Subject: Driverless dry floor sweeper for our rental fleet

Hello,

We rent cleaning machines to shops, halls and warehouses, and want to add a driverless dry sweeper for dust, grit and packaging litter. We would take 500 a year. Hirers treat machines roughly: they bump them into racking, drag them by whatever sticks out and seldom read instructions. Our own staff must be able to empty it, clean the filter and change the brushes with nothing more than a hex key.

It should sweep a path at least 500 mm wide and cover 1,500 m² an hour on straight runs. One charge must last seven hours of sweeping at an average draw of 300 W. It should carry 5 kg of litter and must not blow the dust back into the room.

It has to pass a 700 mm doorway and park in a bay 850 mm long and 850 mm high. Our tail lifts and drivers cope with 90 kg, empty. Sites have loading ramps of up to 1 in 10, and open dock edges that it must never drive over.

When it has stopped, for whatever reason, one person must be able to push it away while standing upright, with hands at least 950 mm above the floor. Allow for a push of 200 N.

An emergency stop within easy reach must halt every drive. We will have the machine assessed to IEC 60335-2-72.

We can pay about €9,000 each at that volume. How you build it and who makes the parts is up to you.

Regards,
Fleet purchasing

## Design

**What the sites ask of it**

At the limit of 90 kg plus 5 kg of litter, a 1 in 10 ramp pulls back with 95 × 9.81 × 0.0995 = 93 N. Rolling resistance of about 2% adds 19 N, so the drive must give 112 N. Seven hours at 300 W take 2,100 Wh. A 500 mm path at 1,500 m² an hour needs 0.83 m/s, so the drive is sized for 1 m/s.

The doorway and the path pull against each other. A 500 mm roller between the drive wheels is the simplest sweeper, but wheels, arms and frame take 124 mm beyond each end of the roller. That makes 748 mm, too wide for the door. Moving the roller ahead of the wheels would take the low place in the nose from the battery.

So a 310 mm roller works between the wheels, and two side brushes feed it. Each brush is 254 mm across, stands 176 mm off the centreline and tips 8° forward, so it bears on the floor over its front 120°. The swept path is 2 × (176 + 125 × sin 60°) = 568 mm. On the inner side the contact reaches to 68 mm from the centre, well inside the roller's end at 155 mm.

**Battery in front, litter behind**

The pack is lithium iron phosphate, 25.6 V and 100 Ah: 2,560 Wh and 21 kg. Two 100 Ah lead-acid blocks weigh about 60 kg and would bring the machine from 70 to 109 kg. The pack stands low in the nose; the hopper and blower balance it at the rear.

The roller throws litter over its own top into the hopper, which slides out backwards as a drawer. Throwing forward would put the hopper where the battery stands. A blower draws air from the hopper through a pleated filter and out at the rear.

**Keeping the drive wheels on the floor**

Two wheels and three castors on a rigid frame don't all touch at the foot of a ramp. The castors touch 270 mm ahead of the axle and 222 mm behind it, so a 1 in 10 break lifts the axle by 0.1 × 270 × 222 / 492 = 12 mm. Fixed drive wheels would hang in the air.

Each wheel therefore sits on a 6 mm steel swing arm with 23 mm of travel down and 15 mm up. The spring is compressed 50 mm at 3.7 N/mm. Through levers of 132 and 105 mm it presses the wheel down with 230 N. The ramp then needs a grip of 112 / 460 = 0.24. At its foot, with the wheels 12 mm down, each presses with only (50 - 15) × 3.7 × 132 / 105 = 163 N, and the need rises to 0.34. Rubber gives both on a dry floor.

Hub motors leave the middle free; a motor lying inboard would shorten the roller. Each must give 112 × 0.086 / 2 = 4.8 N m and is rated for 7, with 18 at peak. At 111 rpm the 172 mm tyre runs at 1 m/s. Spring brakes hold the machine on a slope.

**A roller that follows floor and wear**

A roller fixed in the frame would lose its 2.5 mm of bristle bend at the first dip. The roller deck instead trails from the same 16 mm cross shaft as the swing arms and rests by its own weight on the pin of a linear actuator. While it sweeps, it can ride up over an obstacle. With the rod at its zero, the roller clears the floor by 5.5 mm. With the rod 8.5 mm down, the roller drops by 8.5 × 117 / 125 = 8 mm. The remaining stroke follows about 10 mm of wear.

A 125 W motor drives the roller through a 3:1 toothed belt at 900 rpm, a tip speed of 7 m/s. Two 6201 bearings carry it. Each side brush has a 25 W planetary gearmotor on a hinged bracket and also rests by its weight.

**Pushing it when it won't drive**

A fixed handle with grips above 950 mm can't stand in an 850 mm bay. This one folds forward over the top. Raised, its grips stand at 1,080 mm. Stems that drew out by another 280 mm would put the push at 1,353 mm, where 200 N tips the machine with 271 N m instead of 216, so two screws fix each stem in its sleeve.

The grips are 394 mm above the hinge, so 200 N makes 79 N m. A detent pin 38 mm from the hinge takes 79 / 0.038 = 2.1 kN. It locks the right knuckle only, so a cross tube in the handle's head brings the left grip's share over. Where it enters the knuckle, the right sleeve, a 35 × 2 mm aluminium tube, sees 70 N m / 1,619 mm³ = 43 MPa.

**Processes that 500 a year can pay for**

The price rules out large injection moulds: 500 machines a year would have to carry them. The front shell and both upper shells are vacuum formed from ABS, with 3 mm walls, draft and routed openings. The rear shell is 1.2 mm steel, rolled at its corners; it needs no mould, and a knock dents it rather than cracks it.

The frame is laser-cut and bent steel, mostly 3 mm, with a 4 mm floor plate. Its joints are welded and most of its threads are clinch nuts. The upper decks are aluminium to keep weight off the top. Shafts, bosses and collars are turned. Small covers such as the bezels, wheel covers and brush discs are injection moulded, since their moulds are small. The hopper is rotationally moulded polyethylene with 4 mm walls.

**Stopping before an edge**

Braking forward lifts the trailing arms, since the floor drags on the tyres 122 mm below their pivots. At a grip of 0.65 each wheel still presses with 185 × 132 / (105 + 0.65 × 122) = 132 N. Both together brake with 2 × 132 × 0.65 = 172 N, which slows 75 kg at 2.3 m/s². From 1 m/s that takes 217 mm, plus 100 mm for 0.1 s of reaction. Drop sensors look at the floor 270 mm ahead of the front castor and 300 mm ahead of each drive wheel, about 110 mm outside its tyre. From 1 m/s the front castor would overrun an edge by 317 - 270 = 47 mm. The controller therefore caps the speed at 0.75 m/s, which stops the machine in 122 + 75 = 197 mm on a dry level floor, and lower on slopes. Two more look behind the rear castors, where reverse speed is held to 0.2 m/s.

The stop button's two contacts each hold one of two motor relays in series, so either contact cuts every drive. The computer stays on. A lidar, a camera and range sensors guide the machine, and a safety edge lies behind the bumper lip.

**Leads that move**

Each hub motor's 7 mm cable lies flat on its arm, 6 mm from the tyre, then hangs in a slack loop to a clip on the frame. Brush and roller leads have loops too. Windows that cables pass have rubber edging. Four cables climb to the upper module through a conduit with a 17 mm bore.

**Building and servicing it**

The frame is welded, and the shaft's bosses are reamed in line. The roller deck is built on the bench and hung on the cross shaft. Arms, springs, side brush motors, air path, boards and battery follow, then hopper, shells, side brushes, upper module and handle.

In service the hopper pulls out and the filter snaps off it. A side brush comes off with an R-clip. For the roller, two thumb screws free the deck's rear wall, and a hex key frees the two half shells.

**Check against the brief**

- Path: met, 568 mm.
- Area: to be tested. At the speed cap of 0.75 m/s it is 0.568 × 0.75 × 3,600 = 1,530 m² an hour on straight runs, only 2% over the need, and dust may force a lower cap. The drop sensors must then look further ahead.
- Seven hours: a new battery holds enough at 300 W, but one that has faded below 2,100 / 2,560 = 82% doesn't; how many charges that takes has to be had from its maker. The average draw is to be tested, since roller, blower and side brushes alone are rated at 295 W.
- Litter, 5 kg: to be tested. Only about 5 litres lie below the hopper's mouth, so light litter fills it sooner.
- Dust: to be tested.
- Doorway: met, 606 mm over the bristles. The hard width is 558 mm, across the wheel caps, which will take the knocks.
- Rough handling: not shown. A side knock on a wheel cap bends the 6 mm swing arm, which has to be worked out before release; caps, shells and handle are then to be tested against racking and by dragging.
- Bay: met, 738 mm long and 751 mm high.
- Mass: 70 kg by estimate; to be weighed.
- Ramps: met by calculation for torque and wheel travel; grip on dusty floors is to be tested.
- Dock edges: to be tested, above all on dusty floors and downhill, where the margin is thin. The lower speed cap for slopes is to be found by braking on dust.
- Pushing by hand after any kind of stop: missed. A button opens the brakes with the key off or the stop pressed, but they stay shut if the battery is cut off. The hub motors need brakes that a sprung lever at the grips opens by cable, with a switch that stops the drives, in place of the latching button; let go on a ramp, it shuts them.
- Grip height: met, 1,080 mm. The lock is to be tested at 200 N, with the pin's bending watched.
- Push of 200 N: missed. Where a sill stops the front castor, it tips the machine over it: 200 × 1.08 = 216 N m, against 70 × 9.81 × 0.27 = 185 for a weight centred over the axle. Nose and tail need support rollers that just clear the foot of a 1 in 10 ramp, the front one between the side brushes, placed once the centre of gravity is known; they may lengthen the machine.
- Emergency stop: provided; to be tested.
- IEC 60335-2-72: to be tested.
- Service with a hex key: met. As the roller wears, staff must also reset the side and rear skirts, which takes a smaller hex key.
- Price: not costed. Formed shells, bent sheet and bought drives serve it.

I have still to work the hand-opened brakes and the support rollers into the model that follows. Each of them holds up its release, and so do the swing arm's strength sums for side knocks and the braking test for dock edges.

design.py (build123d, millimetres) builds the pieces and their assembly, and ends with product, the parts list, where each made piece names the folder of its shop programs. Its other words: bodies: what moves as one, the first standing still; joins: how the copies of a body hold; joints: a tree, each at 0 in the pose drawn; stops: copies that meet at the end of a range; couples: gears, screws, belts and cables; followers: pushed along until they touch; rolls: how it runs on the floor; springs: their two ends; cables: drawn only; order: each copy with the way it comes from, and how far; show: about six seconds of the product at work; along: threaded on before the wire is fixed; yearly: how many are made in a year; spec: the ratings, loads, sizes and flows of such a product; drives: what moves each axis; tools: tool points with their payload. Part 1 of 5:

FILE: design.py
"""Autonomous dry floor sweeper: two hub motors, two side brushes, an overthrow roller, a drawer hopper and a folding handle.

The nose points to -x and the robot's left is -y. The origin lies on the floor under the drive axle.
"""

import functools
import math

from build123d import *


LEFT, RIGHT = SIDES = (-1, 1)
UP, DOWN, FORE, AFT = (0, 0, 1), (0, 0, -1), (-1, 0, 0), (1, 0, 0)
CLEAR = {3: 3.4, 4: 4.5, 5: 5.5, 6: 6.6, 8: 9}  # ISO 273 clearance holes
CLINCH = {4: (5.4, 7.9, 2), 5: (6.4, 8.7, 2), 6: (8.7, 11, 4)}  # hole, body and height of self-clinching nuts
NUT_HOLE = {d: sizes[0] for d, sizes in CLINCH.items()}
PLATE, SHEET, SKIN, WALL = 3, 2, 1.2, 3  # frame and decks, light brackets, rear shell, formed shells
PLAY = 0.2  # of a tube or boss in a laser-cut hole
RIM_GAP = 0.15  # at the trimmed rims of formed shells, and for the cement between the upper shell's halves
DRAFT, ROOT_R, SHUT_OFF = 1, 0.6, 5  # of mouldings; the last is the lean at which the cavity shuts on the core

# Lower body
HALF_W = 260
NOSE_X, SEAM_X, TAIL_X, CORNER_R = -93, -54, 338, 185  # the nose is round about NOSE_X
FLAT_Y = HALF_W - CORNER_R
FRONT_Z, REAR_Z, DECK_Z = 103, 82, 460
EAVE_Z = DECK_Z - PLATE
ARCH_R, SEAM_GAP, SEAM_NOTCH = 91, 0.6, (2, 6)
FLANK_DRAFT, EDGE_R = 2.5, 7  # of the front shell's flanks and the upper shell's tail
CHEEK_X, CHEEK_FRONT, CHEEK_R, CHEEK_TOP, CHEEK_SLOPE = -236, (-315, 189), 20, 287, 35
LIP_X, LIP_R, LIP_TOP = -150, 235, 124  # bumper lip, round about LIP_X
SAFETY_EDGE, SAFETY_EDGE_GAP, SAFETY_EDGE_ARC = (6, 12), 0.5, 84  # depth and height of the switching strip behind the lip
FLOOR_R = LIP_R - WALL - SAFETY_EDGE_GAP - SAFETY_EDGE[0]
SEAM_SCREWS = [(-64, z) for z in (174, 228, 282, 354)]
SIDE_SCREWS = [(x, z) for x in (-3, 57) for z in (210, 282)]
DOOR_Y, DOOR_TOP, DOOR_R, DOOR_GAP = 221, 278, 76, 1.5
TAIL_SCREWS, TONGUE_W = [(side * 45, 294) for side in SIDES], 24  # hold the rear shell over the drawer
TONGUE_KNEE, TONGUE_SLOPE = DOOR_TOP + 3, 35  # they rise clear of the drawer's face
HATCH_AT, HATCH, HATCH_R, HATCH_H = (12.5, 351), (119, 75), 18, 5
HATCH_WINDOW, HATCH_MAGNET_X, HATCH_NOTCH = (80, 54), 49, (30, 3)  # a fingertip hooks into the notch from below
BEZEL, BEZEL_R, BEZEL_H, BEZEL_Z = (70, 95), 11, 7, 156
BEZEL_MOUTH, BEZEL_FLOOR, BEZEL_DEEP, BEZEL_DROP = (46, 60), (24, 36), 18, 3
BEZEL_WINDOW, BEZEL_BOSSES, BEZEL_BOSS_HOLE = (52, 58), [(0, 38), (0, -40)], 7.5
BEZEL_DRAW = 0.4  # its bosses end so far short of the wall's inside, so that the washers clamp
WINDOW_CUT_D, WINDOW_CUT_OFF = 40, 7  # the window has round ends, about points so far outside the cheek
GRILLE_Z, GRILLE, GRILLE_H, GRILLE_SCREW_Y = 418, (140, 67), 6, 61
GRILLE_SCREWS = [(side * GRILLE_SCREW_Y, GRILLE_Z) for side in SIDES]
DOCK_Z, DOCK, DOCK_SCREW_Y = (308, 367), (130, 18, 5), 50
LATCH_Z, LATCH, LATCH_TRAVEL, LATCH_SCREWS = 221, (120, 59), 8, [(side * 67, 0) for side in SIDES]
LATCH_BOLT, LATCH_BITE, LATCH_RAMP = (20, 12), 4, (11, 7)  # the ramp starts 3 under the edge that it passes

# Upper module
UPPER_Z, STEP_Z, TOP_Z, UPPER_TAIL_X, RAMP_X = 505, 667, 715, 323, -103
NOSE_ROWS = [(485, 235), (529, 290), (565, 282), (STEP_Z, 215), (735, 170)]  # height, and reach ahead of NOSE_X
RECESS_X, RECESS_Y, RECESS_Z, RECESS_GAP = -249, 158, 564, 0.5  # the pocket of the handle's head
REAR_LIP_Y, REAR_LIP_Z = 60, 694
POST_D, POSTS = 14, [(x, side * y) for x, y in ((-148, 50), (154, 125)) for side in SIDES]
POST_TAP = (13, 18)  # depth of thread and of hole
CONDUIT_X, CONDUIT_D, CONDUIT_SPIGOT, CONDUIT_BORE = -65, 22, 20, 17
LIDAR_X, LIDAR_D, LIDAR_H = -254, 82, 22
LIDAR_BASE, LIDAR_SCREWS = (96, 96, 24), [(x, y) for x in (-40, 40) for y in (-40, 40)]
STOP_AT, PANEL_HOLE = (88, 0), 22.3  # IEC 60947-5-1 panel hole
RESET_AT, RELEASE_AT, BEACON_AT = [(170, y) for y in (-60, 0, 60)]
SCREEN_AT, SCREEN, SCREEN_BODY = (9, 0), (110, 192, 2), (98, 162, 30)
SCREEN_STUDS = [(x, y) for x in (-40, 40) for y in (-89, 89)]
RIB, RIB_X, RIB_L, RIB_PILOT = 16, (-38, 125), TOP_Z - UPPER_Z - 2 * PLATE, (3.2, 16)
RIBS = [(x, side * (HALF_W - WALL - RIB / 2)) for side in SIDES for x in RIB_X]
BLOCK_X, NOSE_BLOCK_LEAN = (-143, 206), 2.5  # screws at the edge of the step, where the wall leans, and of the rear corner
BLOCK_GAP = 0.25  # for the cement, between the middle of a block and the curved wall
CAMERA_AT, CAMERA_TILT, CAMERA, LENS_Y = (-364, 537), 25, (25, 90, 25), 25  # it sees the floor from 370 ahead of the lip, and up to 4 degrees over level
CAMERA_WINDOW, CAMERA_FIELD, CAMERA_SLOT_Y, CAMERA_SLOT_Z = (68, 14), (87, 58), 54, (516, 553)
CAMERA_SCREW_Y, CAMERA_FOOT = 22.5, [(-304, side * 18) for side in SIDES]
COMPUTER_AT, COMPUTER, COMPUTER_SCREWS = (50, 0), (120, 150, 48), [(x, y) for x in (-45, 45) for y in (-83, 83)]
ANTENNA_AT = (250, 0)

# Handle
STEM_Y, STEM_Z, STEM_D, STEM_WALL = 130, 688, 25, 1.5
SLEEVE_D, SLEEVE_WALL, COLLAR_X, COLLAR_D, COLLAR_H = 35, 2, -159, 38, 8
HINGE_X, HANDLE_SWING = 215, 105
COLLAR_L, SLIDER_L, SLIDER_PLUG = 54, 20, 24
BOSS_X = (-136, -114)  # the screws that fix collar and stem in the sleeve
CLAMP_BOSS_D, CLAMP_BOSS_L = 12, 9.5
KNUCKLE, KNUCKLE_L, SOCKET_D, SOCKET_DEEP, BOLT_HOLE = 42, 48, SLEEVE_D + 0.1, 28, 8.2
SOCKET_X = HINGE_X - KNUCKLE_L + SOCKET_DEEP
FRICTION_D, FRICTION_T, THRUST_RING = 35, 2, (20, 6)  # the ring passes through the channel's wall, so that the springs press at any width
STOP_SLEEVE, HANDLE_STOP_ALONG = (12, 1.5), 16
STACK_Y, STACK_PLAY = KNUCKLE / 2 + FRICTION_T, 1
CHANNEL_Y, CHANNEL_X, CHANNEL_Z = (-STACK_Y - STACK_PLAY, STACK_Y), (-95, 285), STEP_Z - PLATE  # inner faces
STOP_SLEEVE_L = CHANNEL_Y[1] - CHANNEL_Y[0] + PLATE + 0.5
LOCK_PIN, LOCK_ALONG, LOCK_LUG_T, LOCK_LUG_X = (8, 60), 38, 6, (176, 236)  # the pin lies across the front of the raised right knuckle
LOCK_PULL = 70
DISC_SPRING, DISC_CONE, DISCS = (16, 8.2, 0.9), 0.1, 3  # nested on each hinge bolt, they give 30 N m of friction against 10 of weight
PILLAR_X, PILLAR_ASIDE = (-232, 268), 24  # the front pillars stand outside the stems, clear of the grips
PILLARS = [spot for side in SIDES for spot in ((PILLAR_X[0], side * (STEM_Y + PILLAR_ASIDE)), (PILLAR_X[1], side * STEM_Y))]
BUMPER_X = -70
HEAD_X, HEAD_W, HEAD_Z, HEAD_DEEP, HEAD_R = -255, 310, (570, 751), (63, 33), 12  # depth at its foot and at its top
HEAD_PLATE_T, HEAD_BOSSES = 1.5, [(y, z) for y in (-60, 60) for z in (655, 735)]
HORN_Z, HORN_X, HORN_R, HORN_WALL = 724, -203, 32, 2
HORN_Y, HORN_END = 100, 222  # each grip is 96 long
BAR_END_D, BAR_END_L = 33, 14
TUBE_ROOT, BRIDGE_W = 28, 34  # stems and horns reach so far into the head, where a bridge ties their ends
CROSS_TUBE, CROSS_TUBE_L, VENT_D = (20, 1.5), 2 * STEM_Y - 18, 3  # in the head, it ties the left stem to the locked right one
CROSS_TUBE_X = HEAD_X - TUBE_ROOT / 2 + SHEET
STEM_L, HORN_RUN = SOCKET_X - SLIDER_L - HEAD_X + TUBE_ROOT, HORN_X - HEAD_X + TUBE_ROOT

# Frame
FRAME_Y, FRAME_X, FRAME_Z = 186, (-128, 250), 100  # inner faces of the side plates
FRAME_OUT = FRAME_Y + PLATE
FLOOR_Z, FLOOR_T, SHELF_Z, SHELF_END = 104, 4, 268, 290  # undersides
FLOOR_TOP, SHELF_TOP = FLOOR_Z + FLOOR_T, SHELF_Z + PLATE
EAVE_W, TAIL_FLANGE = 28, (30, 330)  # top flanges; width and top of the flanges over the rear castors
DECK_SCREWS = [(x, side * 205) for x in (-90, 65, 225) for side in SIDES] + [(-146, side * 110) for side in SIDES]
SIDE_WINDOWS = [((-65, 372), (70, 110)), ((-50, 203), (80, 78)), ((37, 212), (66, 76)),  # cables, the belt's motor and the lift pin are reached here
                ((160, 362), (130, 130)), ((155, 215), (120, 70))]  # the fuses are reached through the upper one
DRIVER_WINDOW = ((32, 372), (88, 110))  # on the right; the drivers' plugs are reached here
BULKHEAD_WINDOWS = [((0, 414), (330, 44)), ((0, 190), (250, 110)), ((0, 320), (300, 64))]
WINDOW_R, EDGING_T, EDGING_LIP = 12, 1.5, 4  # windows that cables pass are edged
OUTRIGGER_X, OUTRIGGER_Z = -94, (192, 372)  # carries the front shell
RAIL_Z, RAIL_W, RAIL_END, RAIL_RAMP = 160, 21, 262, (36, 35)  # length and slope of the lead-in
OVERTRAVEL, GUIDE_Y, GUIDE_GAP = 3, 170, 1.5  # the hopper can be pushed so far past its latch
PAD = [(160, 164), (240, 164), (276, 184), (276, 204), (238, 235), (160, 235)]  # outline of the castor pads

# Running gear
TYRE_D, TYRE_W, RIM_D = 172, 44, 140
AXLE_Z = TYRE_D / 2
ARM_Y, ARM_T, TYRE_GAP = 197, 6, 13  # outer face of the swing arm
WHEEL_FACE = TYRE_GAP + TYRE_W
HUB_PILOT, HUB_SCREWS = 20, [(x, y) for x in (-13, 13) for y in (-13, 13)]
COVER_R, COVER_FACE_R, COVER_H, CAP_R, CAP_H = 79, 63, 11, 37, 14
COVER_SCREW_R, CAP_SEAT_R, CAP_BEAD, PRY_SLOT = 25, 35, 0.4, (8, 1.2)
BEAD_Z, LEDGE_Z, RING_H = 2.1, 2.8, 5.5  # the cap's bead, and the cover's barbs and ring
PIVOT, SHAFT_D, ARM_RANGE = (-105, 122), 16, (-13, 8)  # the cross shaft; the wheels drop by 23 and rise by 15
SHAFT_TAP, BOSS_SET = (17, 22), 6
BUSH_D, BUSH_L, BUSH_FLANGE, REAM_STOCK = 18, 12, (24, 1), 1  # the seats are reamed H7 after welding
BOSS_D, BOSS_L, END_PLAY = 28, 32, 0.5
BOSS_Y = FRAME_OUT + END_PLAY + BUSH_FLANGE[1]
SHAFT_END = BOSS_Y + BOSS_L + BUSH_FLANGE[1] + END_PLAY
BUMP_AT, BUMP_D, BUMP_L, BUMP_PLAY, STOP_PIN_D = (-45, 138), 18, 9, 0.5, 12
HUB_CABLE_D, HUB_CABLE_WAY = 7, [(-24, 93), (-72, 112), (-76, 162)]  # tied flat to the arm, 6 from the tyre, until it is past the tread
CLIP_AT, HUB_CABLE_Y = (-48, 301), ARM_Y + HUB_CABLE_D / 2
SPRING_X, SPRING_Y, SPRING_Z, SEAT_W = 27, 226, (187, 300), 50
SPRING_D, SPRING_WIRE, SPRING_COILS, SPRING_FREE, SPIGOT_H = 35, 3.2, 9, 163, 10  # 3.7 N/mm: 230 N at the wheel, and 90 at full droop
TOWER_W, TOWER_Z, TOWER_SCREWS = 84, (266, 198), [(SPRING_X + x, 283) for x in (-28, 0, 28)]  # feet of its two legs
FRONT_CASTOR = dict(x=-292, wheel=75, tread=25, high=FLOOR_Z, trail=22, turn=0)
REAR_CASTOR = dict(x=200, wheel=63, tread=26, high=80, trail=22, turn=96)
REAR_CASTOR_Y = 200
CASTOR_PLATE, CASTOR_HOLES = (77, 67), (61, 51)

# Side brushes
BRUSH_Y, BRUSH_TILT, BRUSH_D, DISC_D, DISC_H = 176, 8, 254, 140, 18
DISC_WALL = 3
BRUSH_BEND_X, BRUSH_REACH, BRUSH_TAIL_X, BRUSH_ARM_W = -198, 58, -132, 52  # from the bracket's bend to the motor
BRUSH_ARM_Z = FLOOR_Z - 2 - PLATE / 2
BRUSH_PIVOT, BRUSH_SLEEVE, BRUSH_EAR_R = (-156, 88), (10, 70), 10  # each brush rests on its bristles by its own weight, with 5 N
BRUSH_RANGE = (-4.9, 2.8)  # the bracket meets the floor plate when the bristles are 17 down or 10 up
BRUSH_LUG_Y, BRUSH_EARS, SLEEVE_BORE = BRUSH_SLEEVE[1] / 2, BRUSH_SLEEVE[1] - 2 * END_PLAY, 6.2
DISC_Z, TIP_Z, TUFTS = -23, -87, 90  # under the gearbox's face
GEARMOTOR_D, GEARMOTOR_PILOT, GEARMOTOR_PCD, GEARMOTOR_SHAFT = 36, 22, 28, 8
HUB_NECK, HUB_FLANGE, HUB_SPIGOT, HUB_SCREW_R = 16, (44, 5), 12, 16
HUB_CLIP, HUB_CLIP_Z, HUB_CLIP_HOLE = (3.2, 60), -11, 3.5  # with the clip drawn, the brush comes off by hand

# Roller deck
ROLLER, ROLLER_D, ROLLER_L, CORE_D = (12, 80), 149, 310, 60
ROLLER_SCREW_Y, ROLLER_SEAT_R = 110, 17  # the brush is changed in two halves through the hopper's bay, with the deck's wall off
DECK_Y, DECK_X = 162, (-114, 127)  # inner faces of its cheeks
DECK_LEAN = 6  # the deck stands raised; its wall is upright and its foot level when it is lowered so far
BACK_OUT, DECK_FOOT, BACK_HOOK, BACK_TOP = 199, -105, (-66, -56), 91  # from the pivot, square to the wall and along it
BACK_SCREWS = [(side * 152, 81) for side in SIDES]
DECK_OUT = DECK_Y + SHEET
HOOD_R, HOOD_RISE, HOOD_FOOT = 82, 28, 40
MOUTH_Z, MOUTH, MOUTH_FOAM_T, FOAM_W = 164, (250, 50), 20, 16
TUBE_D, TUBE_END = 22, DECK_OUT + 2
FRAME_BOSS_D, FRAME_BOSS_Y = 26, TUBE_END + BUSH_FLANGE[1] + END_PLAY
FRAME_BOSS_L = FRAME_OUT - FRAME_BOSS_Y
BEARING, ROLLER_SHAFT_D = (12, 32, 10), 15  # 6201-2RS
HOUSING_FLANGE, HOUSING_D, HOUSING_L, HOUSING_PILOT, HOUSING_SCREW_R = (62, 5), 40, 15, 20, 25
JOURNAL_Y = DECK_Y - HOUSING_L + 1
BELT_PITCH, BELT_W, BELT_TEETH, PULLEY_TEETH, BELT_SPAN, BELT_ANGLE = 5, 9, 84, (42, 14), 138.2, 117  # HTD 5M
PULLEY_Y, PULLEY_W, MOTOR_SLOT = 167, 12, (-6, 2)  # the motor slides so far to slacken and to tension the belt
GUARD_R, GUARD_END, GUARD_H, GUARD_POST_L = 42, 172, 10, 16
GUARD_FACE = DECK_OUT + GUARD_POST_L + SHEET
MOTOR, MOTOR_L, MOTOR_PILOT, MOTOR_SHAFT, MOTOR_HOLES = 57, 80, 38, 8, 47
SKIRT_T, STRIP_W, SKIRT_SLOT = 3, 14, 18  # the slots set the side and rear skirts to the floor through all of the roller's wear
SIDE_SKIRT = [(-6, 7), (-6, -7), (30, -11), (45, -23.5), (214, -29.5), (222, -21), (222, 7)]  # from its row of screws; it runs 2 over the floor
SKIRT_RELIEF_AT, SKIRT_RELIEF_R = (116, 34), 37  # a side skirt that is set up clears the roller's pulley
FRONT_SKIRT_L, REAR_SKIRT_L, FRONT_SLITS = 42, 29, (13, 23, 2)  # the front one runs 3 over the floor to keep thrown grit in, and is slit to let litter in
SIDE_SCREW_X, CROSS_SCREW_Y = (10, 65, 146, 190), (-135, -45, 45, 135)
LIFT_X, LIFT_PIN_Z, LIFT_SLEEVE, LIFT_FLATS, LUG_Y = 20, 234, (10, 12), 8, 8
LIFT_RANGE, DECK_RANGE = (-19, 15), (-9.3, 6.5)  # mm of the rod and degrees of the deck; at 0 the roller clears the floor by 5.5
SWEEP_DEPTH = -8.5  # new bristles bear by 2.5; the rod's potentiometer holds this, and the roller driver's current trims it through 10 mm of wear
LIFT_SCREWS = [(x, y) for x in (-6, 42) for y in (-24, 24)]

# Hopper and air path
HOPPER_SIDE = [(109, 256), (109, 122), (127, 78), (131, 25), (243, 25), (295, 49), (295, 256)]
HOPPER_FRONT, HOPPER_BACK, HOPPER_TOP = HOPPER_SIDE[0][0], *HOPPER_SIDE[-1]
KEEL_X = 280  # in the middle the flat bottom runs on so far, and the hopper stands on it
HOPPER_Y, HOPPER_WALL, HOPPER_R = (140, FRAME_Y - 3), 4, 7  # half width under and over the rails
DOOR_BRACKET_Z = 160
DOOR_SCREWS = [(y, DOOR_BRACKET_Z + z) for y in (-22, 22) for z in (-14, 14)]
FILTER_X, FILTER, FILTER_RIM = 200, (118, 198, 40), (142, 222, 5)
FILTER_WINDOW, FOAM_T = (FILTER[0] + 1, FILTER[1] + 1), 10
FILTER_BEAD = 1  # beads on the filter's frame snap under the hopper's top
PLENUM, PLENUM_FLANGE, PLENUM_TOP, PLENUM_DRAFT = (146, 226), (180, 260), 368, 4
PLENUM_CROWN, PLENUM_RIM = 2.9, 3.1  # what forming leaves of the sheet
PLENUM_SCREWS = [(x, y) for x in (-82, 82) for y in (-122, -41, 41, 122)]
BLOWER_Y, BLOWER_D, INLET_D, MOUNT, MOUNT_R = -35, 116, 50, 15, 48
BLOWER_Z = PLENUM_TOP + MOUNT
OUTLET_D, OUTLET_X, DUCT_D, DUCT_WALL = 45.7, 82, 50, 2
SEAL_D, SEAL_T, DUCT_SEAL_WALL = 70, 20, 15

# Electrics
BATTERY_X, BATTERY, MAT_T = -214, (165, 280, 250), 5
BATTERY_TOP = FLOOR_TOP + MAT_T + BATTERY[2]
STRAP_Y, STRAP_W, STRAP_FOOT_X, STRAP_EAR_Z = 88, 26, -311, 376
BATTERY_STOP_X, BATTERY_STOP_Y, BATTERY_STOP_W = -285, BATTERY[1] / 2 + 1, 22
HOPPER_SENSOR, SENSOR_D = (HOPPER_FRONT + 11, 148), 12  # M12 x 1; at the hopper's front edge, so that it sees the hopper only when that is home
HOPPER_SENSOR_Z = HOPPER_TOP + 16  # its face stands 10 over the hopper
# Four drop sensors look 60 degrees ahead: at the floor 270 before the front castor, and 300 before and 130 outside each wheel. From its cap of 0.75 m/s it stops in 145.
# Two more look down 85 behind the rear castors; it reverses at 0.2 m/s, and stops from that in 25.
DROP_TILT, DROP_SENSORS, TAIL_SENSOR = 60, {"front": (-353, 50, 0), "side": (-174, 231, 45)}, (264, 196)  # x, y and the turn outward
DROP_SEAT, DROP_BRACKET = 24, (38, 12)  # from the floor plate to the nut; the bracket's width, and its height over the sensor's axis
STANDOFF_H, BOARD_T, BOARD_R, BOARD_MARGIN = 10, 1.6, 3, 5
BOARD_Z = SHELF_TOP + STANDOFF_H
POWER_AT, POWER_BOARD = (-5, -115), (220, 116)
CONTROL_AT, CONTROL_BOARD = (-59, 0), (116, 96)
POWER_PLUGS = {"battery": (-100, 38), "socket": (-103, -2), "dock": (-103, -36), "pilot": (41, -35), "key": (0, -38), "stop": (-24, -51), "computer": (52, -50),
               "brakes": (72, -51), "signals": (72, -30), "wheels": (97, 42), "roller": (97, 24), "blower": (97, 8), "control": (97, -8)}
BOLTED_FUSES, FUSE_PITCH, FUSE_HOLE = {"main": (-69, 38, 0), "charge": (-56, 4, 270), "wheels": (66, 42, 0)}, 30, 5.3  # MIDI fuses, ISO 8820-5; x, y and turn
CONTROL_PLUGS = {"power": (32, -40), "left brush": (-35, -40), "right brush": (-35, 40), "lift": (51, 3), "lift position": (51, 16), "blower": (51, -16),
                 "left front drop": (-51, -6), "right front drop": (-51, 6), "left range": (-51, -30), "right range": (-51, 30),
                 "left side drop": (-51, -18), "right side drop": (-51, 18), "left tail drop": (51, -29), "right tail drop": (51, 29),
                 "bumper": (-31, -12), "battery": (-31, 12), "signals": (22, -5), "wheels": (-14, 41), "computer": (2, 41), "roller": (18, 41), "hopper": (34, 41)}
WHEEL_DRIVER_AT, WHEEL_DRIVER = (-42, 126), (150, 97, 31)
ROLLER_DRIVER_AT, ROLLER_DRIVER = (72, 122), (60, 96, 25)
GROMMET_AT, GROMMET_HOLE = (-95, 63), 16
SERVICE_Y, SERVICE_W, SERVICE_Z = 238, 74, (322, 384, 410)  # foot, roof and top of the panel behind the hatch
SERVICE_SCREWS, SERVICE_WINDOW = [(HATCH_AT[0] + x, 400) for x in (-20, 20)], (56, 32)
SWITCH_X, SOCKET_AT_X, SWITCH_HOLE, SOCKET_HOLE = -5, 30, 20.2, 20.2


# ---------------------------------------------------------------- helpers

def tan(degrees):
    return math.tan(math.radians(degrees))


def polar(radius, degrees, centre=(0, 0)):
    return centre[0] + radius * math.cos(math.radians(degrees)), centre[1] + radius * math.sin(math.radians(degrees))


def around(radius, count, start=0, centre=(0, 0)):
    return [polar(radius, start + 360 * k / count, centre) for k in range(count)]


def shifted(spots, by):
    return [(x + by[0], y + by[1]) for x, y in spots]


def corners(size, margin):
    return [(i * (size[0] / 2 - margin), j * (size[1] / 2 - margin)) for i in SIDES for j in SIDES]


def at(point, way=UP):
    """A place whose z axis points the given way."""
    return Plane(point, x_dir=(0, 1, 0) if abs(way[0]) > 0.99 else Vector(AFT) - Vector(way) * way[0], z_dir=way).location


def outward(side):
    return 0, side, 0


def on_side(side, x, y, z):
    return at((x, side * y, z), outward(side))


def level(z):
    return Plane.XY.offset(z)


def upright(y):
    """The plane at y, with axes x and z; it faces -y."""
    return Plane.XZ.offset(-y)


def across(x):
    return Plane.YZ.offset(x)


def outline(points, radius=0):
    with BuildSketch() as sketch:
        Polygon(*(points if Face(Wire.make_polygon(points)).normal_at().Z > 0 else points[::-1]), align=None)
        if radius:
            fillet(sketch.vertices(), radius)
    return sketch.sketch


def panel(size, radius, centre=(0, 0)):
    with BuildSketch() as sketch:
        with Locations(centre):
            RectangleRounded(*size[:2], radius) if radius else Rectangle(*size[:2])
    return sketch.sketch


def span(u, v, radius=0):
    return panel((abs(u[1] - u[0]), abs(v[1] - v[0])), radius, (sum(u) / 2, sum(v) / 2))


def strip(points, t, radius=None):
    """The section of a bent sheet along its centre line; the inside radius is one thickness."""
    with BuildSketch() as sketch:
        with BuildLine():
            line = FilletPolyline(*points, radius=(radius or t) + t / 2)
        trace(line, t)
    return sketch.sketch


def turn(points):
    """Adds the revolve of (radius, z) points about z."""
    revolve(Plane.XZ * outline(points), Axis.Z)


def drill(plane, spots, d, depth=None):
    with Locations(plane), Locations(*spots):
        Hole(d / 2, depth)


def countersink(plane, spots, thread, head=2.24):
    """head: the screw's head in diameters, by default that of ISO 10642."""
    with Locations(plane), Locations(*spots):
        CounterSinkHole(CLEAR[thread] / 2, head * thread / 2, 2 * PLATE, 90)


def cut(sketch, amount, both=True):
    extrude(sketch, amount, both=both, mode=Mode.SUBTRACT)


def rod(d, z0, z1, spots=((0, 0),), mode=Mode.ADD):
    with Locations(*[(x, y, (z0 + z1) / 2) for x, y in spots]):
        Cylinder(d / 2, abs(z1 - z0), mode=mode)


def pin(d, z0, z1, spots, mode=Mode.ADD):
    """A boss or cored hole with draft, d across at z1 and wider toward z0."""
    for x, y in spots:
        with Locations(at((x, y, z0), UP if z1 > z0 else DOWN)):
            Cone(d / 2 + abs(z1 - z0) * tan(DRAFT * 0.6), d / 2, abs(z1 - z0), align=(Align.CENTER, Align.CENTER, Align.MIN), mode=mode)


def tube(d, wall, length):
    with BuildPart() as part:
        rod(d, 0, length)
        Hole(d / 2 - wall)
    return part.part


def mirrored(shape):
    with BuildPart() as part:
        add(shape.mirror(Plane.XZ))
    return part.part


# ---------------------------------------------------------------- places that follow from the sizes

FLANK = Vector(*polar(1, 90 + FLANK_DRAFT))
FRONT_R = FLANK.dot(Vector(SEAM_X - NOSE_X, HALF_W))
CHEEK_CORNER = (CHEEK_X, HALF_W + (CHEEK_X - SEAM_X) * tan(FLANK_DRAFT))
MOTOR_AT = polar(BELT_SPAN, BELT_ANGLE, ROLLER)
MOTOR_SCREWS = around(MOTOR_HOLES / math.sqrt(2), 4, BELT_ANGLE + 45, MOTOR_AT)
HOUSING_SCREWS = around(HOUSING_SCREW_R, 3, 90, ROLLER)
GUARD_SCREWS = shifted(corners((MOTOR_HOLES, MOTOR_HOLES), 0), (BELT_SPAN, 0))
HOOD_CROWN = polar(HOOD_R + SHEET, 90 + HOOD_RISE, ROLLER)
HANDLE_STOP = polar(KNUCKLE / 2 + STOP_SLEEVE[0] / 2, 90 - HANDLE_SWING, polar(HANDLE_STOP_ALONG, 180 - HANDLE_SWING, (HINGE_X, STEM_Z)))
LOCK_AT = polar(KNUCKLE / 2 + LOCK_PIN[0] / 2 + 0.1, 270 - HANDLE_SWING, polar(LOCK_ALONG, 180 - HANDLE_SWING, (HINGE_X, STEM_Z)))
BRIDGE_L = math.dist((STEM_Y, STEM_Z), (HORN_Y, HORN_Z))
BLOWER_AT = (FILTER_X, BLOWER_Y)
MOUNTS = around(MOUNT_R, 3, 90, BLOWER_AT)
POWER_HOLES = corners(POWER_BOARD, BOARD_MARGIN) + [(20, side * (POWER_BOARD[1] / 2 - BOARD_MARGIN)) for side in SIDES]
CONTROL_HOLES = corners(CONTROL_BOARD, BOARD_MARGIN)
FUSE_BOLTS = [spot for x, y, angle in BOLTED_FUSES.values() for spot in around(FUSE_PITCH / 2, 2, angle, (x, y))]
STANDOFFS = shifted(POWER_HOLES, POWER_AT) + shifted(CONTROL_HOLES, CONTROL_AT)
DRIVER_SCREWS = shifted(corners(WHEEL_DRIVER, 5), WHEEL_DRIVER_AT) + shifted(corners(ROLLER_DRIVER, 5), ROLLER_DRIVER_AT)
SHELF_NUTS = DRIVER_SCREWS + shifted(PLENUM_SCREWS, (FILTER_X, 0)) + shifted(LIFT_SCREWS, (LIFT_X, 0))
UPPER_STUDS = shifted(COMPUTER_SCREWS, COMPUTER_AT) + CAMERA_FOOT
STRAP_FEET, STRAP_EARS = [(STRAP_FOOT_X, side * STRAP_Y) for side in SIDES], [(side * STRAP_Y, STRAP_EAR_Z) for side in SIDES]
SKIRT_SCREWS, CROSS_SCREWS = [(x, 0) for x in SIDE_SCREW_X], [(y, 0) for y in CROSS_SCREW_Y]
SKIRT_ROW, FRONT_ROW = DECK_FOOT + STRIP_W / 2, HOOD_FOOT + STRIP_W / 2
CAMERA_PLACE = Location((CAMERA_AT[0], 0, CAMERA_AT[1]), (0, -CAMERA_TILT, 0)) * Pos(CAMERA[0], 0, 0)


def hood_top(x):
    return HOOD_CROWN[1] + (x - HOOD_CROWN[0]) * tan(HOOD_RISE)


def leaned(out, up):
    """A point of the roller deck, given from its pivot: square to its wall, and along it."""
    return polar(up, 90 + DECK_LEAN, polar(out, DECK_LEAN, PIVOT))


def on_wall(out, up=0):
    """A plane parallel to the deck's wall; it faces aft, and x is the robot's y."""
    (x, z), (u, w) = leaned(out, up), polar(1, DECK_LEAN)
    return Plane((x, 0, z), x_dir=outward(RIGHT), z_dir=(u, 0, w))


def on_cheek(y):
    """The plane of a side skirt at y, with x along its row of screws."""
    return upright(y).location * Location(leaned(0, SKIRT_ROW), DECK_LEAN)


def drop_sensor_at(which, side):
    """Where a drop sensor's axis passes the top of the floor plate; z points away from the floor, and x is level."""
    x, y, angle = DROP_SENSORS[which]
    return Location((x, side * y, FLOOR_TOP), (0, 0, 90 - side * angle)) * Rot(DROP_TILT, 0, 0)


def block_at(x, side):
    """The top of a block inside the upper shell's rim, square to the wall."""
    if x < NOSE_X:
        (z0, reach0), (z1, reach1) = NOSE_ROWS[2:4]
        reach = reach1 + PLATE * (reach0 - reach1) / (z1 - z0)
        y = HALF_W * math.sqrt(1 - ((x - NOSE_X) / reach) ** 2)
        way, top = Vector((x - NOSE_X) / reach**2, side * y / HALF_W**2).normalized(), STEP_Z
    else:
        along = x - UPPER_TAIL_X + CORNER_R + FLAT_Y * tan(FLANK_DRAFT)
        y = FLAT_Y + math.sqrt(CORNER_R**2 - along**2)
        way, top = Vector(along, side * (y - FLAT_Y)) / CORNER_R, TOP_Z
    return Plane(Vector(x, side * y, top - PLATE) - way * (WALL + RIB / 2 + BLOCK_GAP), x_dir=way, z_dir=UP).location


def flank_y(x, inset=0):
    return HALF_W + (x - SEAM_X) * tan(FLANK_DRAFT) - inset / FLANK.Y


def seam_screws(side):
    return [Plane(at((x, side * flank_y(x), z), (FLANK.X, side * FLANK.Y, 0))) for x, z in SEAM_SCREWS]


def castor_holes(castor, y=0):
    return shifted(corners(CASTOR_HOLES, 0), (castor["x"], y))


def bezel_plane(side):
    """The middle of the cheek's slanted face; y is up."""
    a, b = (Vector(x, side * y, BEZEL_Z) for x, y in (CHEEK_CORNER, CHEEK_FRONT))
    along = (b - a).normalized() * side
    return Plane((a + b) / 2, x_dir=along, z_dir=along.cross(Vector(UP)))


def brush_at(side):
    """The face of a side brush's gearbox, tipped forward."""
    x, z = polar(BRUSH_REACH, 180 + BRUSH_TILT, (BRUSH_BEND_X, BRUSH_ARM_Z))
    return Location((x, side * BRUSH_Y, z), (0, -BRUSH_TILT, 0)) * Pos(0, 0, PLATE / 2)


DROP_PLACES = [drop_sensor_at(which, side) for which in DROP_SENSORS for side in SIDES]
TAIL_SENSORS = [(TAIL_SENSOR[0], side * TAIL_SENSOR[1]) for side in SIDES]
BLOCKS = [block_at(x, side) for side in SIDES for x in BLOCK_X]


# ---------------------------------------------------------------- skin

def plan(inset, tail=TAIL_X, reach=HALF_W, draft=0):
    """The outline of a storey from above: a round nose, straight flanks and two rear corners."""
    y, corner = HALF_W - inset, (tail - CORNER_R - FLAT_Y * tan(draft), FLAT_Y)
    heel = polar(CORNER_R - inset, draft, corner)
    with BuildSketch() as sketch:
        with BuildLine():
            Line((NOSE_X, y), (corner[0], y))
            RadiusArc((corner[0], y), heel, CORNER_R - inset)
            Line(heel, (heel[0] + heel[1] * tan(draft), 0))
            mirror(about=Plane.XZ)
            if reach == HALF_W:
                CenterArc((NOSE_X, 0), y, 90, 180)
            else:
                EllipticalCenterArc((NOSE_X, 0), reach - inset, y, start_angle=90, arc_size=180)
        make_face()
    return sketch.sketch


def front_plan(inset):
    """The lower nose, with flanks that run on aft."""
    x, y = polar(FRONT_R - inset, 90 + FLANK_DRAFT, (NOSE_X, 0))
    end = (2 * TAIL_X, flank_y(2 * TAIL_X, inset))
    with BuildSketch() as sketch:
        with BuildLine():
            Polyline((x, y), end, (end[0], -end[1]), (x, -y))
            ThreePointArc((x, y), (NOSE_X - FRONT_R + inset, 0), (x, -y))
        make_face()
    return sketch.sketch


def cheek_plan(inset):
    half = [CHEEK_FRONT, CHEEK_CORNER, (0, flank_y(0))]
    with BuildSketch() as sketch:
        add(outline([(x, -y) for x, y in half[::-1]] + half))
        fillet([v for v in sketch.vertices() if v.X < NOSE_X], CHEEK_R)
        if inset:
            offset(amount=-inset, kind=Kind.INTERSECTION)
    return sketch.sketch


def front_body(inset, back, z0, z1):
    """The lower nose with its two cheeks and the bumper lip, inset from the outside."""
    slope, drop = tan(CHEEK_SLOPE), inset / math.cos(math.radians(CHEEK_SLOPE))
    with BuildPart() as body:
        extrude(level(z0) * cheek_plan(inset), CHEEK_TOP - z0 + 50)
        roof = [(0, z0), (HALF_W + 80, z0), (HALF_W + 80, CHEEK_TOP - drop - 80 * slope), (HALF_W - 60, CHEEK_TOP - drop + 60 * slope), (0, CHEEK_TOP - drop + 60 * slope)]
        revolve(Plane.XZ * outline(shifted(roof, (NOSE_X, 0))), Axis((NOSE_X, 0, 0), UP), mode=Mode.INTERSECT)
        fillet([e for f in body.faces().filter_by(GeomType.CONE) for e in f.edges() if e.geom_type != GeomType.CIRCLE and e.center().X < NOSE_X], EDGE_R - inset)
        extrude(level(z0) * front_plan(inset), z1 - z0)
        lip = [(0, z0), (LIP_R - inset, z0), (LIP_R - inset, LIP_TOP - drop + inset * slope), (LIP_R - 50, LIP_TOP - drop + 50 * slope), (0, LIP_TOP - drop + 50 * slope)]
        with BuildSketch(Plane.XZ) as section:
            add(outline(shifted(lip, (LIP_X, 0))))
            fillet(section.vertices().group_by(Axis.X)[-1].sort_by(Axis.Y)[-1], EDGE_R - inset)
        revolve(axis=Axis((LIP_X, 0, 0), UP))
        split(bisect_by=across(back), keep=Keep.BOTTOM)
    return body.part


def make_front_shell():
    with BuildPart() as shell:
        add(front_body(0, SEAM_X - SEAM_GAP, FRONT_Z, EAVE_Z - RIM_GAP))
        add(front_body(WALL, SEAM_X + 10, FRONT_Z - 10, EAVE_Z + 10), mode=Mode.SUBTRACT)
        drill(Plane.XZ, [(0, AXLE_Z)], 2 * ARCH_R)
        for side in SIDES:
            for plane in seam_screws(side):
                drill(plane, [(0, 0)], CLEAR[4], 2 * WALL)
            with BuildSketch(Plane(bezel_plane(side).from_local_coords((0, -BEZEL_DROP, WINDOW_CUT_OFF)), x_dir=bezel_plane(side).x_dir, z_dir=UP)):
                SlotOverall(BEZEL_WINDOW[0], WINDOW_CUT_D)
            extrude(amount=BEZEL_WINDOW[1] / 2, both=True, mode=Mode.SUBTRACT)
            drill(bezel_plane(side), BEZEL_BOSSES, BEZEL_BOSS_HOLE, 2 * WALL)
    return shell.part


def door_prism(inset):
    """All that lies behind the drawer's opening."""
    with BuildPart() as prism:
        extrude(across(TAIL_X - CORNER_R) * span((inset - DOOR_Y, DOOR_Y - inset), (-DOOR_TOP, DOOR_TOP - inset), DOOR_R - inset), 2 * CORNER_R)
    return prism.part


def tail_face():
    """The outside of the rear shell and the drawer's face, before they are parted."""
    rim = [edge for edge in (level(REAR_Z) * (plan(0) & span((SEAM_X, 2 * TAIL_X), (-2 * HALF_W, 2 * HALF_W)))).edges() if edge.center().X > SEAM_X + 1]
    return Shell.extrude(Wire(rim), (0, 0, EAVE_Z - REAR_Z))


def rolled(faces):
    """Sheet of the skin's thickness inside these faces, with square edges."""
    shell = Shell(faces)
    tail = shell.faces().sort_by(Axis.X)[-1]
    return Solid.thicken(shell, -SKIN * tail.normal_at().X)


def make_rear_shell():
    with BuildPart() as shell:
        add(rolled(tail_face().cut(door_prism(0)).faces()))
        drill(Plane.XZ, [(0, AXLE_Z)], 2 * ARCH_R)
        drill(Plane.XZ, SIDE_SCREWS, CLEAR[4])
        cut(Plane.XZ * panel([2 * s for s in SEAM_NOTCH], 0, (SEAM_X, EAVE_Z)), HALF_W + 1)
        cut(upright(-HALF_W) * panel(HATCH_WINDOW, 8, HATCH_AT), WALL)
        tail = across(TAIL_X)
        drill(tail, [(0, GRILLE_Z)], DUCT_D + 2, WALL)
        drill(tail, GRILLE_SCREWS + TAIL_SCREWS, CLEAR[4], WALL)
        drill(tail, [(side * DOCK_SCREW_Y, z) for side in SIDES for z in DOCK_Z], CLEAR[4], WALL)
        drill(tail, [(0, z) for z in DOCK_Z], 11, WALL)
    return shell.part


def make_drawer_face():
    with BuildPart() as face:
        add(rolled(tail_face().intersect(door_prism(DOOR_GAP)).faces()))
        cut(across(TAIL_X) * panel([s + 0.6 for s in LATCH], 6, (0, LATCH_Z)), WALL)
        drill(across(TAIL_X), shifted(LATCH_SCREWS, (0, LATCH_Z)), CLEAR[4], WALL)
    return face.part


def nose_point(row, degrees, inset):
    """The point of a row whose normal is turned so far from straight ahead, moved in by a wall of even thickness."""
    c, s = polar(1, degrees)
    out = [math.hypot(reach * c, HALF_W * s) for _, reach in NOSE_ROWS]
    bands = [Vector(NOSE_ROWS[k + 1][0] - NOSE_ROWS[k][0], out[k] - out[k + 1]).normalized() for k in (row - 1, row) if 0 <= k < len(out) - 1]
    mitre = (bands[0] + bands[1]) / (1 + bands[0].dot(bands[1])) if len(bands) == 2 else Vector(1 / bands[0].X, 0)
    z, reach = NOSE_ROWS[row]
    return Vector(NOSE_X - (reach**2 / out[row] - inset * mitre.X) * c, (HALF_W**2 / out[row] - inset * mitre.X) * s, z - inset * mitre.Y)


@functools.cache
def upper_body(inset):
    """The upper module, lofted through the rows of its nose."""
    rings, steps = [], range(-90, 91, 6)
    for row, (z, _) in enumerate(NOSE_ROWS):
        nose = Edge.make_spline([nose_point(row, a, inset) for a in steps], parameters=list(steps))
        rest = [e for e in (level(z) * plan(inset, UPPER_TAIL_X, draft=FLANK_DRAFT)).edges() if e.center().X > NOSE_X]
        rings.append(Wire([nose, *rest]))
    return Solid.make_loft(rings, ruled=True)


def upper_side():
    """What the upper shell's rims leave of it, seen from the side."""
    rise = TOP_Z - STEP_Z
    return [(-400, UPPER_Z), (400, UPPER_Z), (400, TOP_Z - PLATE), (RAMP_X + 2 + rise, TOP_Z - PLATE), (RAMP_X + 2, STEP_Z - PLATE), (-400, STEP_Z - PLATE)]


@functools.cache
def make_upper_shell_right():
    with BuildPart() as shell:
        extrude(upright(HALF_W + 10) * outline([(x, z - RIM_GAP * (z > UPPER_Z)) for x, z in upper_side()]), HALF_W + 10 - RIM_GAP / 2)
        cut(upright(0) * span((-410, RECESS_X + SHEET), (RECESS_Z - SHEET - RECESS_GAP, TOP_Z)), RECESS_Y + SHEET + RECESS_GAP)
        add(upper_body(0), mode=Mode.INTERSECT)
        add(upper_body(WALL), mode=Mode.SUBTRACT)
        cut(across(CAMERA_AT[0]) * span((-CAMERA_SLOT_Y, CAMERA_SLOT_Y), CAMERA_SLOT_Z), CAMERA[0])
    return shell.part


def make_upper_shell_left():
    return mirrored(make_upper_shell_right())


def make_shell_rib():
    with BuildPart() as rib:
        extrude(panel((RIB, RIB), 0), RIB_L)
        for z in (0, RIB_L):
            drill(level(z), [(0, 0)], *RIB_PILOT)
    return rib.part


def make_shell_block(lean=0):
    with BuildPart() as block:
        extrude(Plane.XZ * outline([(-RIB / 2, 0), (RIB / 2, 0), (RIB / 2 + RIB * tan(lean), -RIB), (-RIB / 2, -RIB)]), RIB / 2, both=True)
        Hole(RIB_PILOT[0] / 2)
    return block.part


def make_nose_block():
    return make_shell_block(NOSE_BLOCK_LEAN)


def make_camera_bezel():
    """Shuts the slot in the nose round the camera, and leaves it its whole field."""
    face = Plane(CAMERA_PLACE * across(-CAMERA[0]).location)
    with BuildPart() as bezel:
        extrude(across(CAMERA_AT[0]) * span((PLAY - CAMERA_SLOT_Y, CAMERA_SLOT_Y - PLAY), (CAMERA_SLOT_Z[0] + PLAY, CAMERA_SLOT_Z[1] - PLAY)), CAMERA[0], both=True)
        add(upper_body(0), mode=Mode.INTERSECT)
        split(bisect_by=face.offset(6), keep=Keep.BOTTOM)
        cut(face * panel([s + 2 * PLAY for s in CAMERA[1:]], 10), 6, both=False)
        loft([face.offset(-far) * panel([s + 2 * far * tan(angle / 2) for s, angle in zip(CAMERA_WINDOW, CAMERA_FIELD)], 3) for far in (0, 40)], mode=Mode.SUBTRACT)
    return bezel.part


def make_middle_deck():
    with BuildPart() as deck:
        extrude(plan(0.5) & front_plan(0.5), PLATE)
        drill(Plane.XY, POSTS, CLEAR[6])
        drill(Plane.XY, [(CONDUIT_X, 0)], CONDUIT_SPIGOT + PLAY)
        drill(Plane.XY, [(LIDAR_X, 0)], LIDAR_D + 1)
        countersink(level(PLATE), DECK_SCREWS, 4)
        countersink(level(PLATE), shifted(LIDAR_SCREWS, (LIDAR_X, 0)), 3)
    return deck.part


def make_upper_plate():
    with BuildPart() as plate:
        extrude(plan(WALL + 0.5, UPPER_TAIL_X, HALF_W - 2, FLANK_DRAFT), PLATE)
        drill(Plane.XY, POSTS + PILLARS[::2], CLEAR[6])
        drill(Plane.XY, PILLARS[1::2], 6)  # press studs
        drill(Plane.XY, [(CONDUIT_X, 0)], CONDUIT_SPIGOT + PLAY)
        drill(Plane.XY, UPPER_STUDS, 4)
        drill(Plane.XY, RIBS, CLEAR[4])
    return plate.part


def make_top_deck():
    low, high, lip = STEP_Z - PLATE / 2, TOP_Z - PLATE / 2, UPPER_TAIL_X + 1.5 * PLATE
    with BuildPart() as deck:
        extrude(Plane.XZ * strip([(-400, low), (RAMP_X, low), (RAMP_X + high - low, high), (lip, high), (lip, REAR_LIP_Z)], PLATE), HALF_W, both=True)
        with BuildSketch(level(UPPER_Z)):
            add(plan(0.5, UPPER_TAIL_X - 1, NOSE_ROWS[3][1] + 1, FLANK_DRAFT))
            add(span((HINGE_X, lip + PLATE), (-REAR_LIP_Y, REAR_LIP_Y)))
            add(span((-400, RECESS_X), (-RECESS_Y, RECESS_Y)), mode=Mode.SUBTRACT)
        extrude(amount=TOP_Z, mode=Mode.INTERSECT)
        for side in SIDES:  # slots of the handle, down the ramp
            slot = [side * STEM_Y + y for y in CHANNEL_Y]
            cut(level(high) * span((RAMP_X + 20, CHANNEL_X[1] - 8), slot, 4), 12)
            cut(Plane((RAMP_X, 0, low), x_dir=(1, 0, 1), z_dir=(-1, 0, 1)) * span((5.2, 66), slot), 2 * PLATE)
        drill(level(TOP_Z), [STOP_AT, RESET_AT, RELEASE_AT, BEACON_AT], PANEL_HOLE)
        cut(level(TOP_Z) * panel([s + 1 for s in SCREEN_BODY], 4, SCREEN_AT), PLATE)
        drill(level(TOP_Z), shifted(SCREEN_STUDS, SCREEN_AT) + RIBS[::2] + [tuple(block.position)[:2] for block in BLOCKS], CLEAR[4])
        countersink(level(TOP_Z), RIBS[1::2], 4, head=2)
        drill(Plane.XY.offset(STEP_Z), PILLARS[::2], CLEAR[6])
    return deck.part


def make_recess_liner():
    floor, side, back = RECESS_Z - SHEET / 2, RECESS_Y + SHEET / 2, RECESS_X + SHEET / 2
    edge = [(NOSE_X - reach * math.sqrt(1 - (side / HALF_W) ** 2), z) for z, reach in NOSE_ROWS[2:4]]
    with BuildPart() as liner:
        extrude(across(-400) * strip([(-side, CHANNEL_Z), (-side, floor), (side, floor), (side, CHANNEL_Z)], SHEET), 400 + RECESS_X - 2 * SHEET)
        with BuildSketch(level(RECESS_Z - 10)):
            with Locations((NOSE_X, 0)):
                Ellipse(NOSE_ROWS[2][1], HALF_W)
            add(span((edge[0][0], 0), (-HALF_W, HALF_W)))
        extrude(amount=200, mode=Mode.INTERSECT)
        for hand in SIDES:  # the sides follow the slope of the nose
            cut(upright(hand * side) * outline([(-400, floor - 5), (edge[0][0], floor - 5), (edge[0][0], RECESS_Z + 4), edge[1], (-400, edge[1][1])]), 2 * SHEET)
        extrude(Plane.XZ * strip([(RECESS_X - 20, floor), (back, floor), (back, CHANNEL_Z)], SHEET), RECESS_Y - 2 * SHEET, both=True)
    return liner.part


def make_post(length=UPPER_Z - DECK_Z):
    with BuildPart() as post:
        rod(POST_D, 0, length)
        chamfer(post.edges().filter_by(GeomType.CIRCLE), 0.5)
        for z in (0, length):
            drill(level(z), [(0, 0)], 6, POST_TAP[0])
            drill(level(z), [(0, 0)], 5, POST_TAP[1])
    return post.part


def make_pillar():
    return make_post(CHANNEL_Z - UPPER_Z - 2 * PLATE)

def make_conduit():
    spigot, bore, high = CONDUIT_SPIGOT / 2, CONDUIT_BORE / 2, UPPER_Z - DECK_Z
    with BuildPart() as conduit:
        turn([(bore, -3.5), (bore + 0.5, -4), (spigot - 0.5, -4), (spigot, -3.5), (spigot, 0), (CONDUIT_D / 2, 0), (CONDUIT_D / 2, high), (spigot, high),
              (spigot, high + 3.5), (spigot - 0.5, high + 4), (bore + 0.5, high + 4), (bore, high + 3.5)])
    return conduit.part


def dish(size, radius, high, wall, edge):
    """Adds a shallow moulded cover that is open at z = 0, with a rounded edge."""
    with BuildPart() as cover:
        extrude(panel(size, radius), high, taper=3 * DRAFT)
        fillet(cover.edges().group_by(Axis.Z)[-1], edge)
    with BuildPart() as room:
        extrude(panel([s - 2 * wall for s in size[:2]], radius - wall), high - wall, taper=3 * DRAFT)
        fillet(room.edges().group_by(Axis.Z)[-1], edge - wall)
    add(cover.part)
    add(room.part, mode=Mode.SUBTRACT)


def roots(part, z, longer=0, shorter=math.inf):
    """The edges where bosses and ribs of such a girth stand on the inner face at z."""
    floors = [f for f in part.faces().filter_by(Plane.XY) if abs(f.center().Z - z) < 0.01]
    return [e for f in floors for wire in f.inner_wires() if longer < wire.length < shorter for e in wire.edges()]


def hatch_notch():
    with BuildPart() as notch:
        extrude(panel((HATCH_NOTCH[0], 4 * SHEET), 0, (0, -HATCH[1] / 2)), HATCH_NOTCH[1], taper=5 * DRAFT)
    return notch.part


def make_hatch():
    magnets = [(side * HATCH_MAGNET_X, 0) for side in SIDES]
    with BuildPart() as hatch:
        dish(HATCH, HATCH_R, HATCH_H, SHEET, 3.5)
        rod(13, 0, HATCH_H - SHEET, magnets)
        rod(10.1, 0, HATCH_H - SHEET, magnets, Mode.SUBTRACT)
        lip = [s - 1 for s in HATCH_WINDOW]  # finds the window in the shell
        extrude(level(HATCH_H - SHEET) * panel(lip, 7.5), -6, taper=DRAFT)
        extrude(level(HATCH_H - SHEET) * panel([s - 3 for s in lip], 6), -6, taper=-DRAFT, mode=Mode.SUBTRACT)
        inside = hatch.faces().filter_by(Plane.XY).filter_by(lambda f: abs(f.center().Z - HATCH_H + SHEET) < 0.01).sort_by(lambda f: f.area)[-1]
        fillet(roots(hatch, HATCH_H - SHEET) + list(inside.outer_wire().edges()), ROOT_R)
        add(hatch_notch(), mode=Mode.SUBTRACT)
    return hatch.part


def bezel_pocket():
    with BuildPart() as pocket:
        loft([level(z) * panel(size, r, (0, -BEZEL_DROP)) for z, size, r in ((BEZEL_H, BEZEL_MOUTH, 4), (BEZEL_H - BEZEL_DEEP, BEZEL_FLOOR, 2.5))])
        fillet(pocket.edges().group_by(Axis.Z)[0], 2 * ROOT_R)
    return pocket.part


def make_bezel():
    floor, middle = BEZEL_H - BEZEL_DEEP, (0, -BEZEL_DROP)
    with BuildPart() as bezel:
        dish(BEZEL, BEZEL_R, BEZEL_H, SHEET, 4.5)
        loft([level(BEZEL_H - 1) * panel([s + 3.5 for s in BEZEL_MOUTH], 6, middle), level(floor - SHEET) * panel([s + 2.5 for s in BEZEL_FLOOR], 4, middle)])
        add(bezel_pocket(), mode=Mode.SUBTRACT)
        cut(level(floor) * panel((10, 24), 3, middle), SHEET)
        pin(6, BEZEL_H - SHEET, BEZEL_DRAW - WALL, BEZEL_BOSSES)
        fillet(roots(bezel, BEZEL_H - SHEET), ROOT_R)
        rod(2.4, -WALL, BEZEL_H - SHEET, BEZEL_BOSSES, Mode.SUBTRACT)
    return bezel.part


def make_grille():
    bosses = [(side * GRILLE_SCREW_Y, 0) for side in SIDES]
    with BuildPart() as grille:
        dish(GRILLE, 8, GRILLE_H, SHEET, 3)
        with BuildSketch(level(GRILLE_H)):
            with GridLocations(27, 7, 4, 7):
                SlotOverall(24, 4)
        extrude(amount=-SHEET, mode=Mode.SUBTRACT)
        pin(8, GRILLE_H - SHEET, 0, bosses)
        fillet(roots(grille, GRILLE_H - SHEET, shorter=30), ROOT_R)
        pin(CLEAR[4], 0, GRILLE_H, bosses, Mode.SUBTRACT)
    return grille.part


# ---------------------------------------------------------------- frame

def make_floor_plate():
    with BuildPart() as floor:
        with BuildSketch():
            add(front_plan(WALL + 3))
            add(cheek_plan(WALL + 3))
            with Locations((LIP_X, 0)):
                Circle(FLOOR_R)
            add(span((FRAME_X[0], 3 * TAIL_X), (-2 * HALF_W, 2 * HALF_W)), mode=Mode.SUBTRACT)
            for x, y, angle in DROP_SENSORS.values():  # the drop sensors look out through these notches
                with Locations(*[Location((x, side * y), -side * angle) for side in SIDES]):
                    add(span((-40, SENSOR_D + 4), (-SENSOR_D / 2 - 1, SENSOR_D / 2 + 1), 3), mode=Mode.SUBTRACT)
        extrude(amount=FLOOR_T)
        drill(Plane.XY, castor_holes(FRONT_CASTOR), NUT_HOLE[6])
        drill(Plane.XY, STRAP_FEET, NUT_HOLE[5])
        drill(Plane.XY, [(brush_at(side).position.X - 2, side * BRUSH_Y) for side in SIDES], GEARMOTOR_D + 8)
    return floor.part


def make_sensor_bracket():
    """A saddle over a notch of the floor plate; z is the drop sensor's axis."""
    x, web, top, foot = (DROP_BRACKET[0] - PLATE) / 2, DROP_SEAT - PLATE / 2, DROP_BRACKET[1], (2 * PLATE - DROP_SEAT) * tan(90 - DROP_TILT)
    with BuildPart() as bracket:
        extrude(upright(top) * strip([(-x, 0), (-x, web), (x, web), (x, 0)], PLATE), top - foot)
        cut(Plane.YZ * outline([(0, 0), (foot, 0), (foot, DROP_SEAT - 2 * PLATE)]), DROP_BRACKET[0])
        drill(Plane.XY, [(0, 0)], SENSOR_D)
    return bracket.part


def make_bulkhead():
    x, top = FRAME_X[0] + PLATE / 2, EAVE_Z - PLATE / 2
    with BuildPart() as bulkhead:
        extrude(Plane.XZ * strip([(x, FLOOR_Z), (x, top), (FRAME_X[0] - EAVE_W, top)], PLATE), FRAME_Y, both=True)
        for post_x, y in POSTS[:2]:  # room for the posts' screws
            cut(level(top) * span((post_x - EAVE_W, post_x + 7), (y - 7, y + 7), 6), PLATE)
        for centre, size in BULKHEAD_WINDOWS:
            cut(across(x) * panel(size, WINDOW_R, centre), PLATE)
        drill(level(EAVE_Z), DECK_SCREWS[-2:], NUT_HOLE[4], 2 * PLATE)
        drill(across(x), STRAP_EARS, NUT_HOLE[5], PLATE)
    return bulkhead.part


def side_plate(service):
    y, top, pad, end = FRAME_Y + PLATE / 2, EAVE_Z - PLATE / 2, REAR_CASTOR["high"] + FLOOR_T, FRAME_X[1] - PLATE / 2
    with BuildPart() as plate:
        extrude(across(FRAME_X[0]) * strip([(y, pad), (y, top), (FRAME_Y + EAVE_W, top)], PLATE), end - 2 * PLATE - FRAME_X[0])
        extrude(level(pad) * strip([(end - 3 * PLATE, y), (end, y), (end, FRAME_Y + TAIL_FLANGE[0])], PLATE), TAIL_FLANGE[1] - pad)
        face = upright(FRAME_OUT)
        cut(face * outline([(FRAME_X[0], pad), (FRAME_X[0], FRAME_Z), (-44, FRAME_Z), (-28, 124), (28, 124), (44, FRAME_Z), (PAD[0][0] - 16, FRAME_Z), (PAD[0][0], pad)]), PLATE)
        for centre, size in SIDE_WINDOWS:
            cut(face * panel(size, WINDOW_R, centre), PLATE)
        drill(face, [PIVOT], FRAME_BOSS_D + PLAY)
        drill(face, [BUMP_AT], STOP_PIN_D + PLAY)
        drill(face, TOWER_SCREWS, CLEAR[6])
        if service:
            drill(face, SERVICE_SCREWS, NUT_HOLE[4])
            cut(face * panel(SERVICE_WINDOW, WINDOW_R, HATCH_AT), PLATE)
        else:
            cut(face * panel(DRIVER_WINDOW[1], WINDOW_R, DRIVER_WINDOW[0]), PLATE)
        drill(level(EAVE_Z), DECK_SCREWS[1:-2:2], NUT_HOLE[4], 2 * PLATE)
    return plate.part


def make_side_plate_right():
    return side_plate(service=False)


def make_side_plate_left():
    return mirrored(side_plate(service=True))


def make_shelf():
    tip, knee = TAIL_X - SKIN - PLATE / 2, TONGUE_KNEE - SHELF_Z
    tongue = [(SHELF_END - 2, PLATE / 2), (tip - (knee - PLATE / 2) / tan(TONGUE_SLOPE), PLATE / 2), (tip, knee)]
    with BuildPart() as shelf:
        with BuildSketch() as sketch:
            add(span((FRAME_X[0] + PLATE, SHELF_END), (-FRAME_Y, FRAME_Y)))
            chamfer(sketch.vertices().group_by(Axis.X)[-1], 12)
        extrude(amount=PLATE)
        for y, z in shifted(TAIL_SCREWS, (0, -SHELF_Z)):  # tongues to the rear shell
            extrude(upright(y) * strip([*tongue, (tip, z + 8)], PLATE), TONGUE_W / 2, both=True)
            drill(across(tip), [(y, z)], NUT_HOLE[4], PLATE)
        cut(panel(FILTER, 10, (FILTER_X, 0)), PLATE)
        drill(Plane.XY, STANDOFFS, 3)
        drill(Plane.XY, SHELF_NUTS, NUT_HOLE[4])
        drill(Plane.XY, [(LIFT_X, 0)], 18.2)
        drill(Plane.XY, [GROMMET_AT], GROMMET_HOLE)
        drill(Plane.XY, [HOPPER_SENSOR], SENSOR_D)
    return shelf.part


def make_outrigger_right():
    x, end, foot = OUTRIGGER_X + PLATE / 2, SEAM_X - 2, SEAM_SCREWS[0][1] - 8
    y = flank_y(x, WALL + PLATE / 2)
    with BuildPart() as outrigger:
        extrude(level(foot) * strip([(x, FRAME_OUT), (x, y), (end, flank_y(end, WALL + PLATE / 2))], PLATE), OUTRIGGER_Z[1] - foot)
        cut(across(x) * outline([(FRAME_Y, foot), (y - 12, foot), (y - 12 - (OUTRIGGER_Z[0] - foot), OUTRIGGER_Z[0]), (FRAME_Y, OUTRIGGER_Z[0])]), PLATE)
        cut(across(x) * span((FRAME_OUT + 14, y - 16), (OUTRIGGER_Z[0] + 20, OUTRIGGER_Z[1] - 20), 10), PLATE)
        cut(across(x) * span((FRAME_Y, FRAME_OUT + 16), (SIDE_WINDOWS[0][0][1] - 62, OUTRIGGER_Z[1])), PLATE)  # clear of the side plate's window
        for plane in seam_screws(RIGHT):
            drill(plane, [(0, 0)], NUT_HOLE[4], 3 * PLATE)
    return outrigger.part


def make_outrigger_left():
    return mirrored(make_outrigger_right())
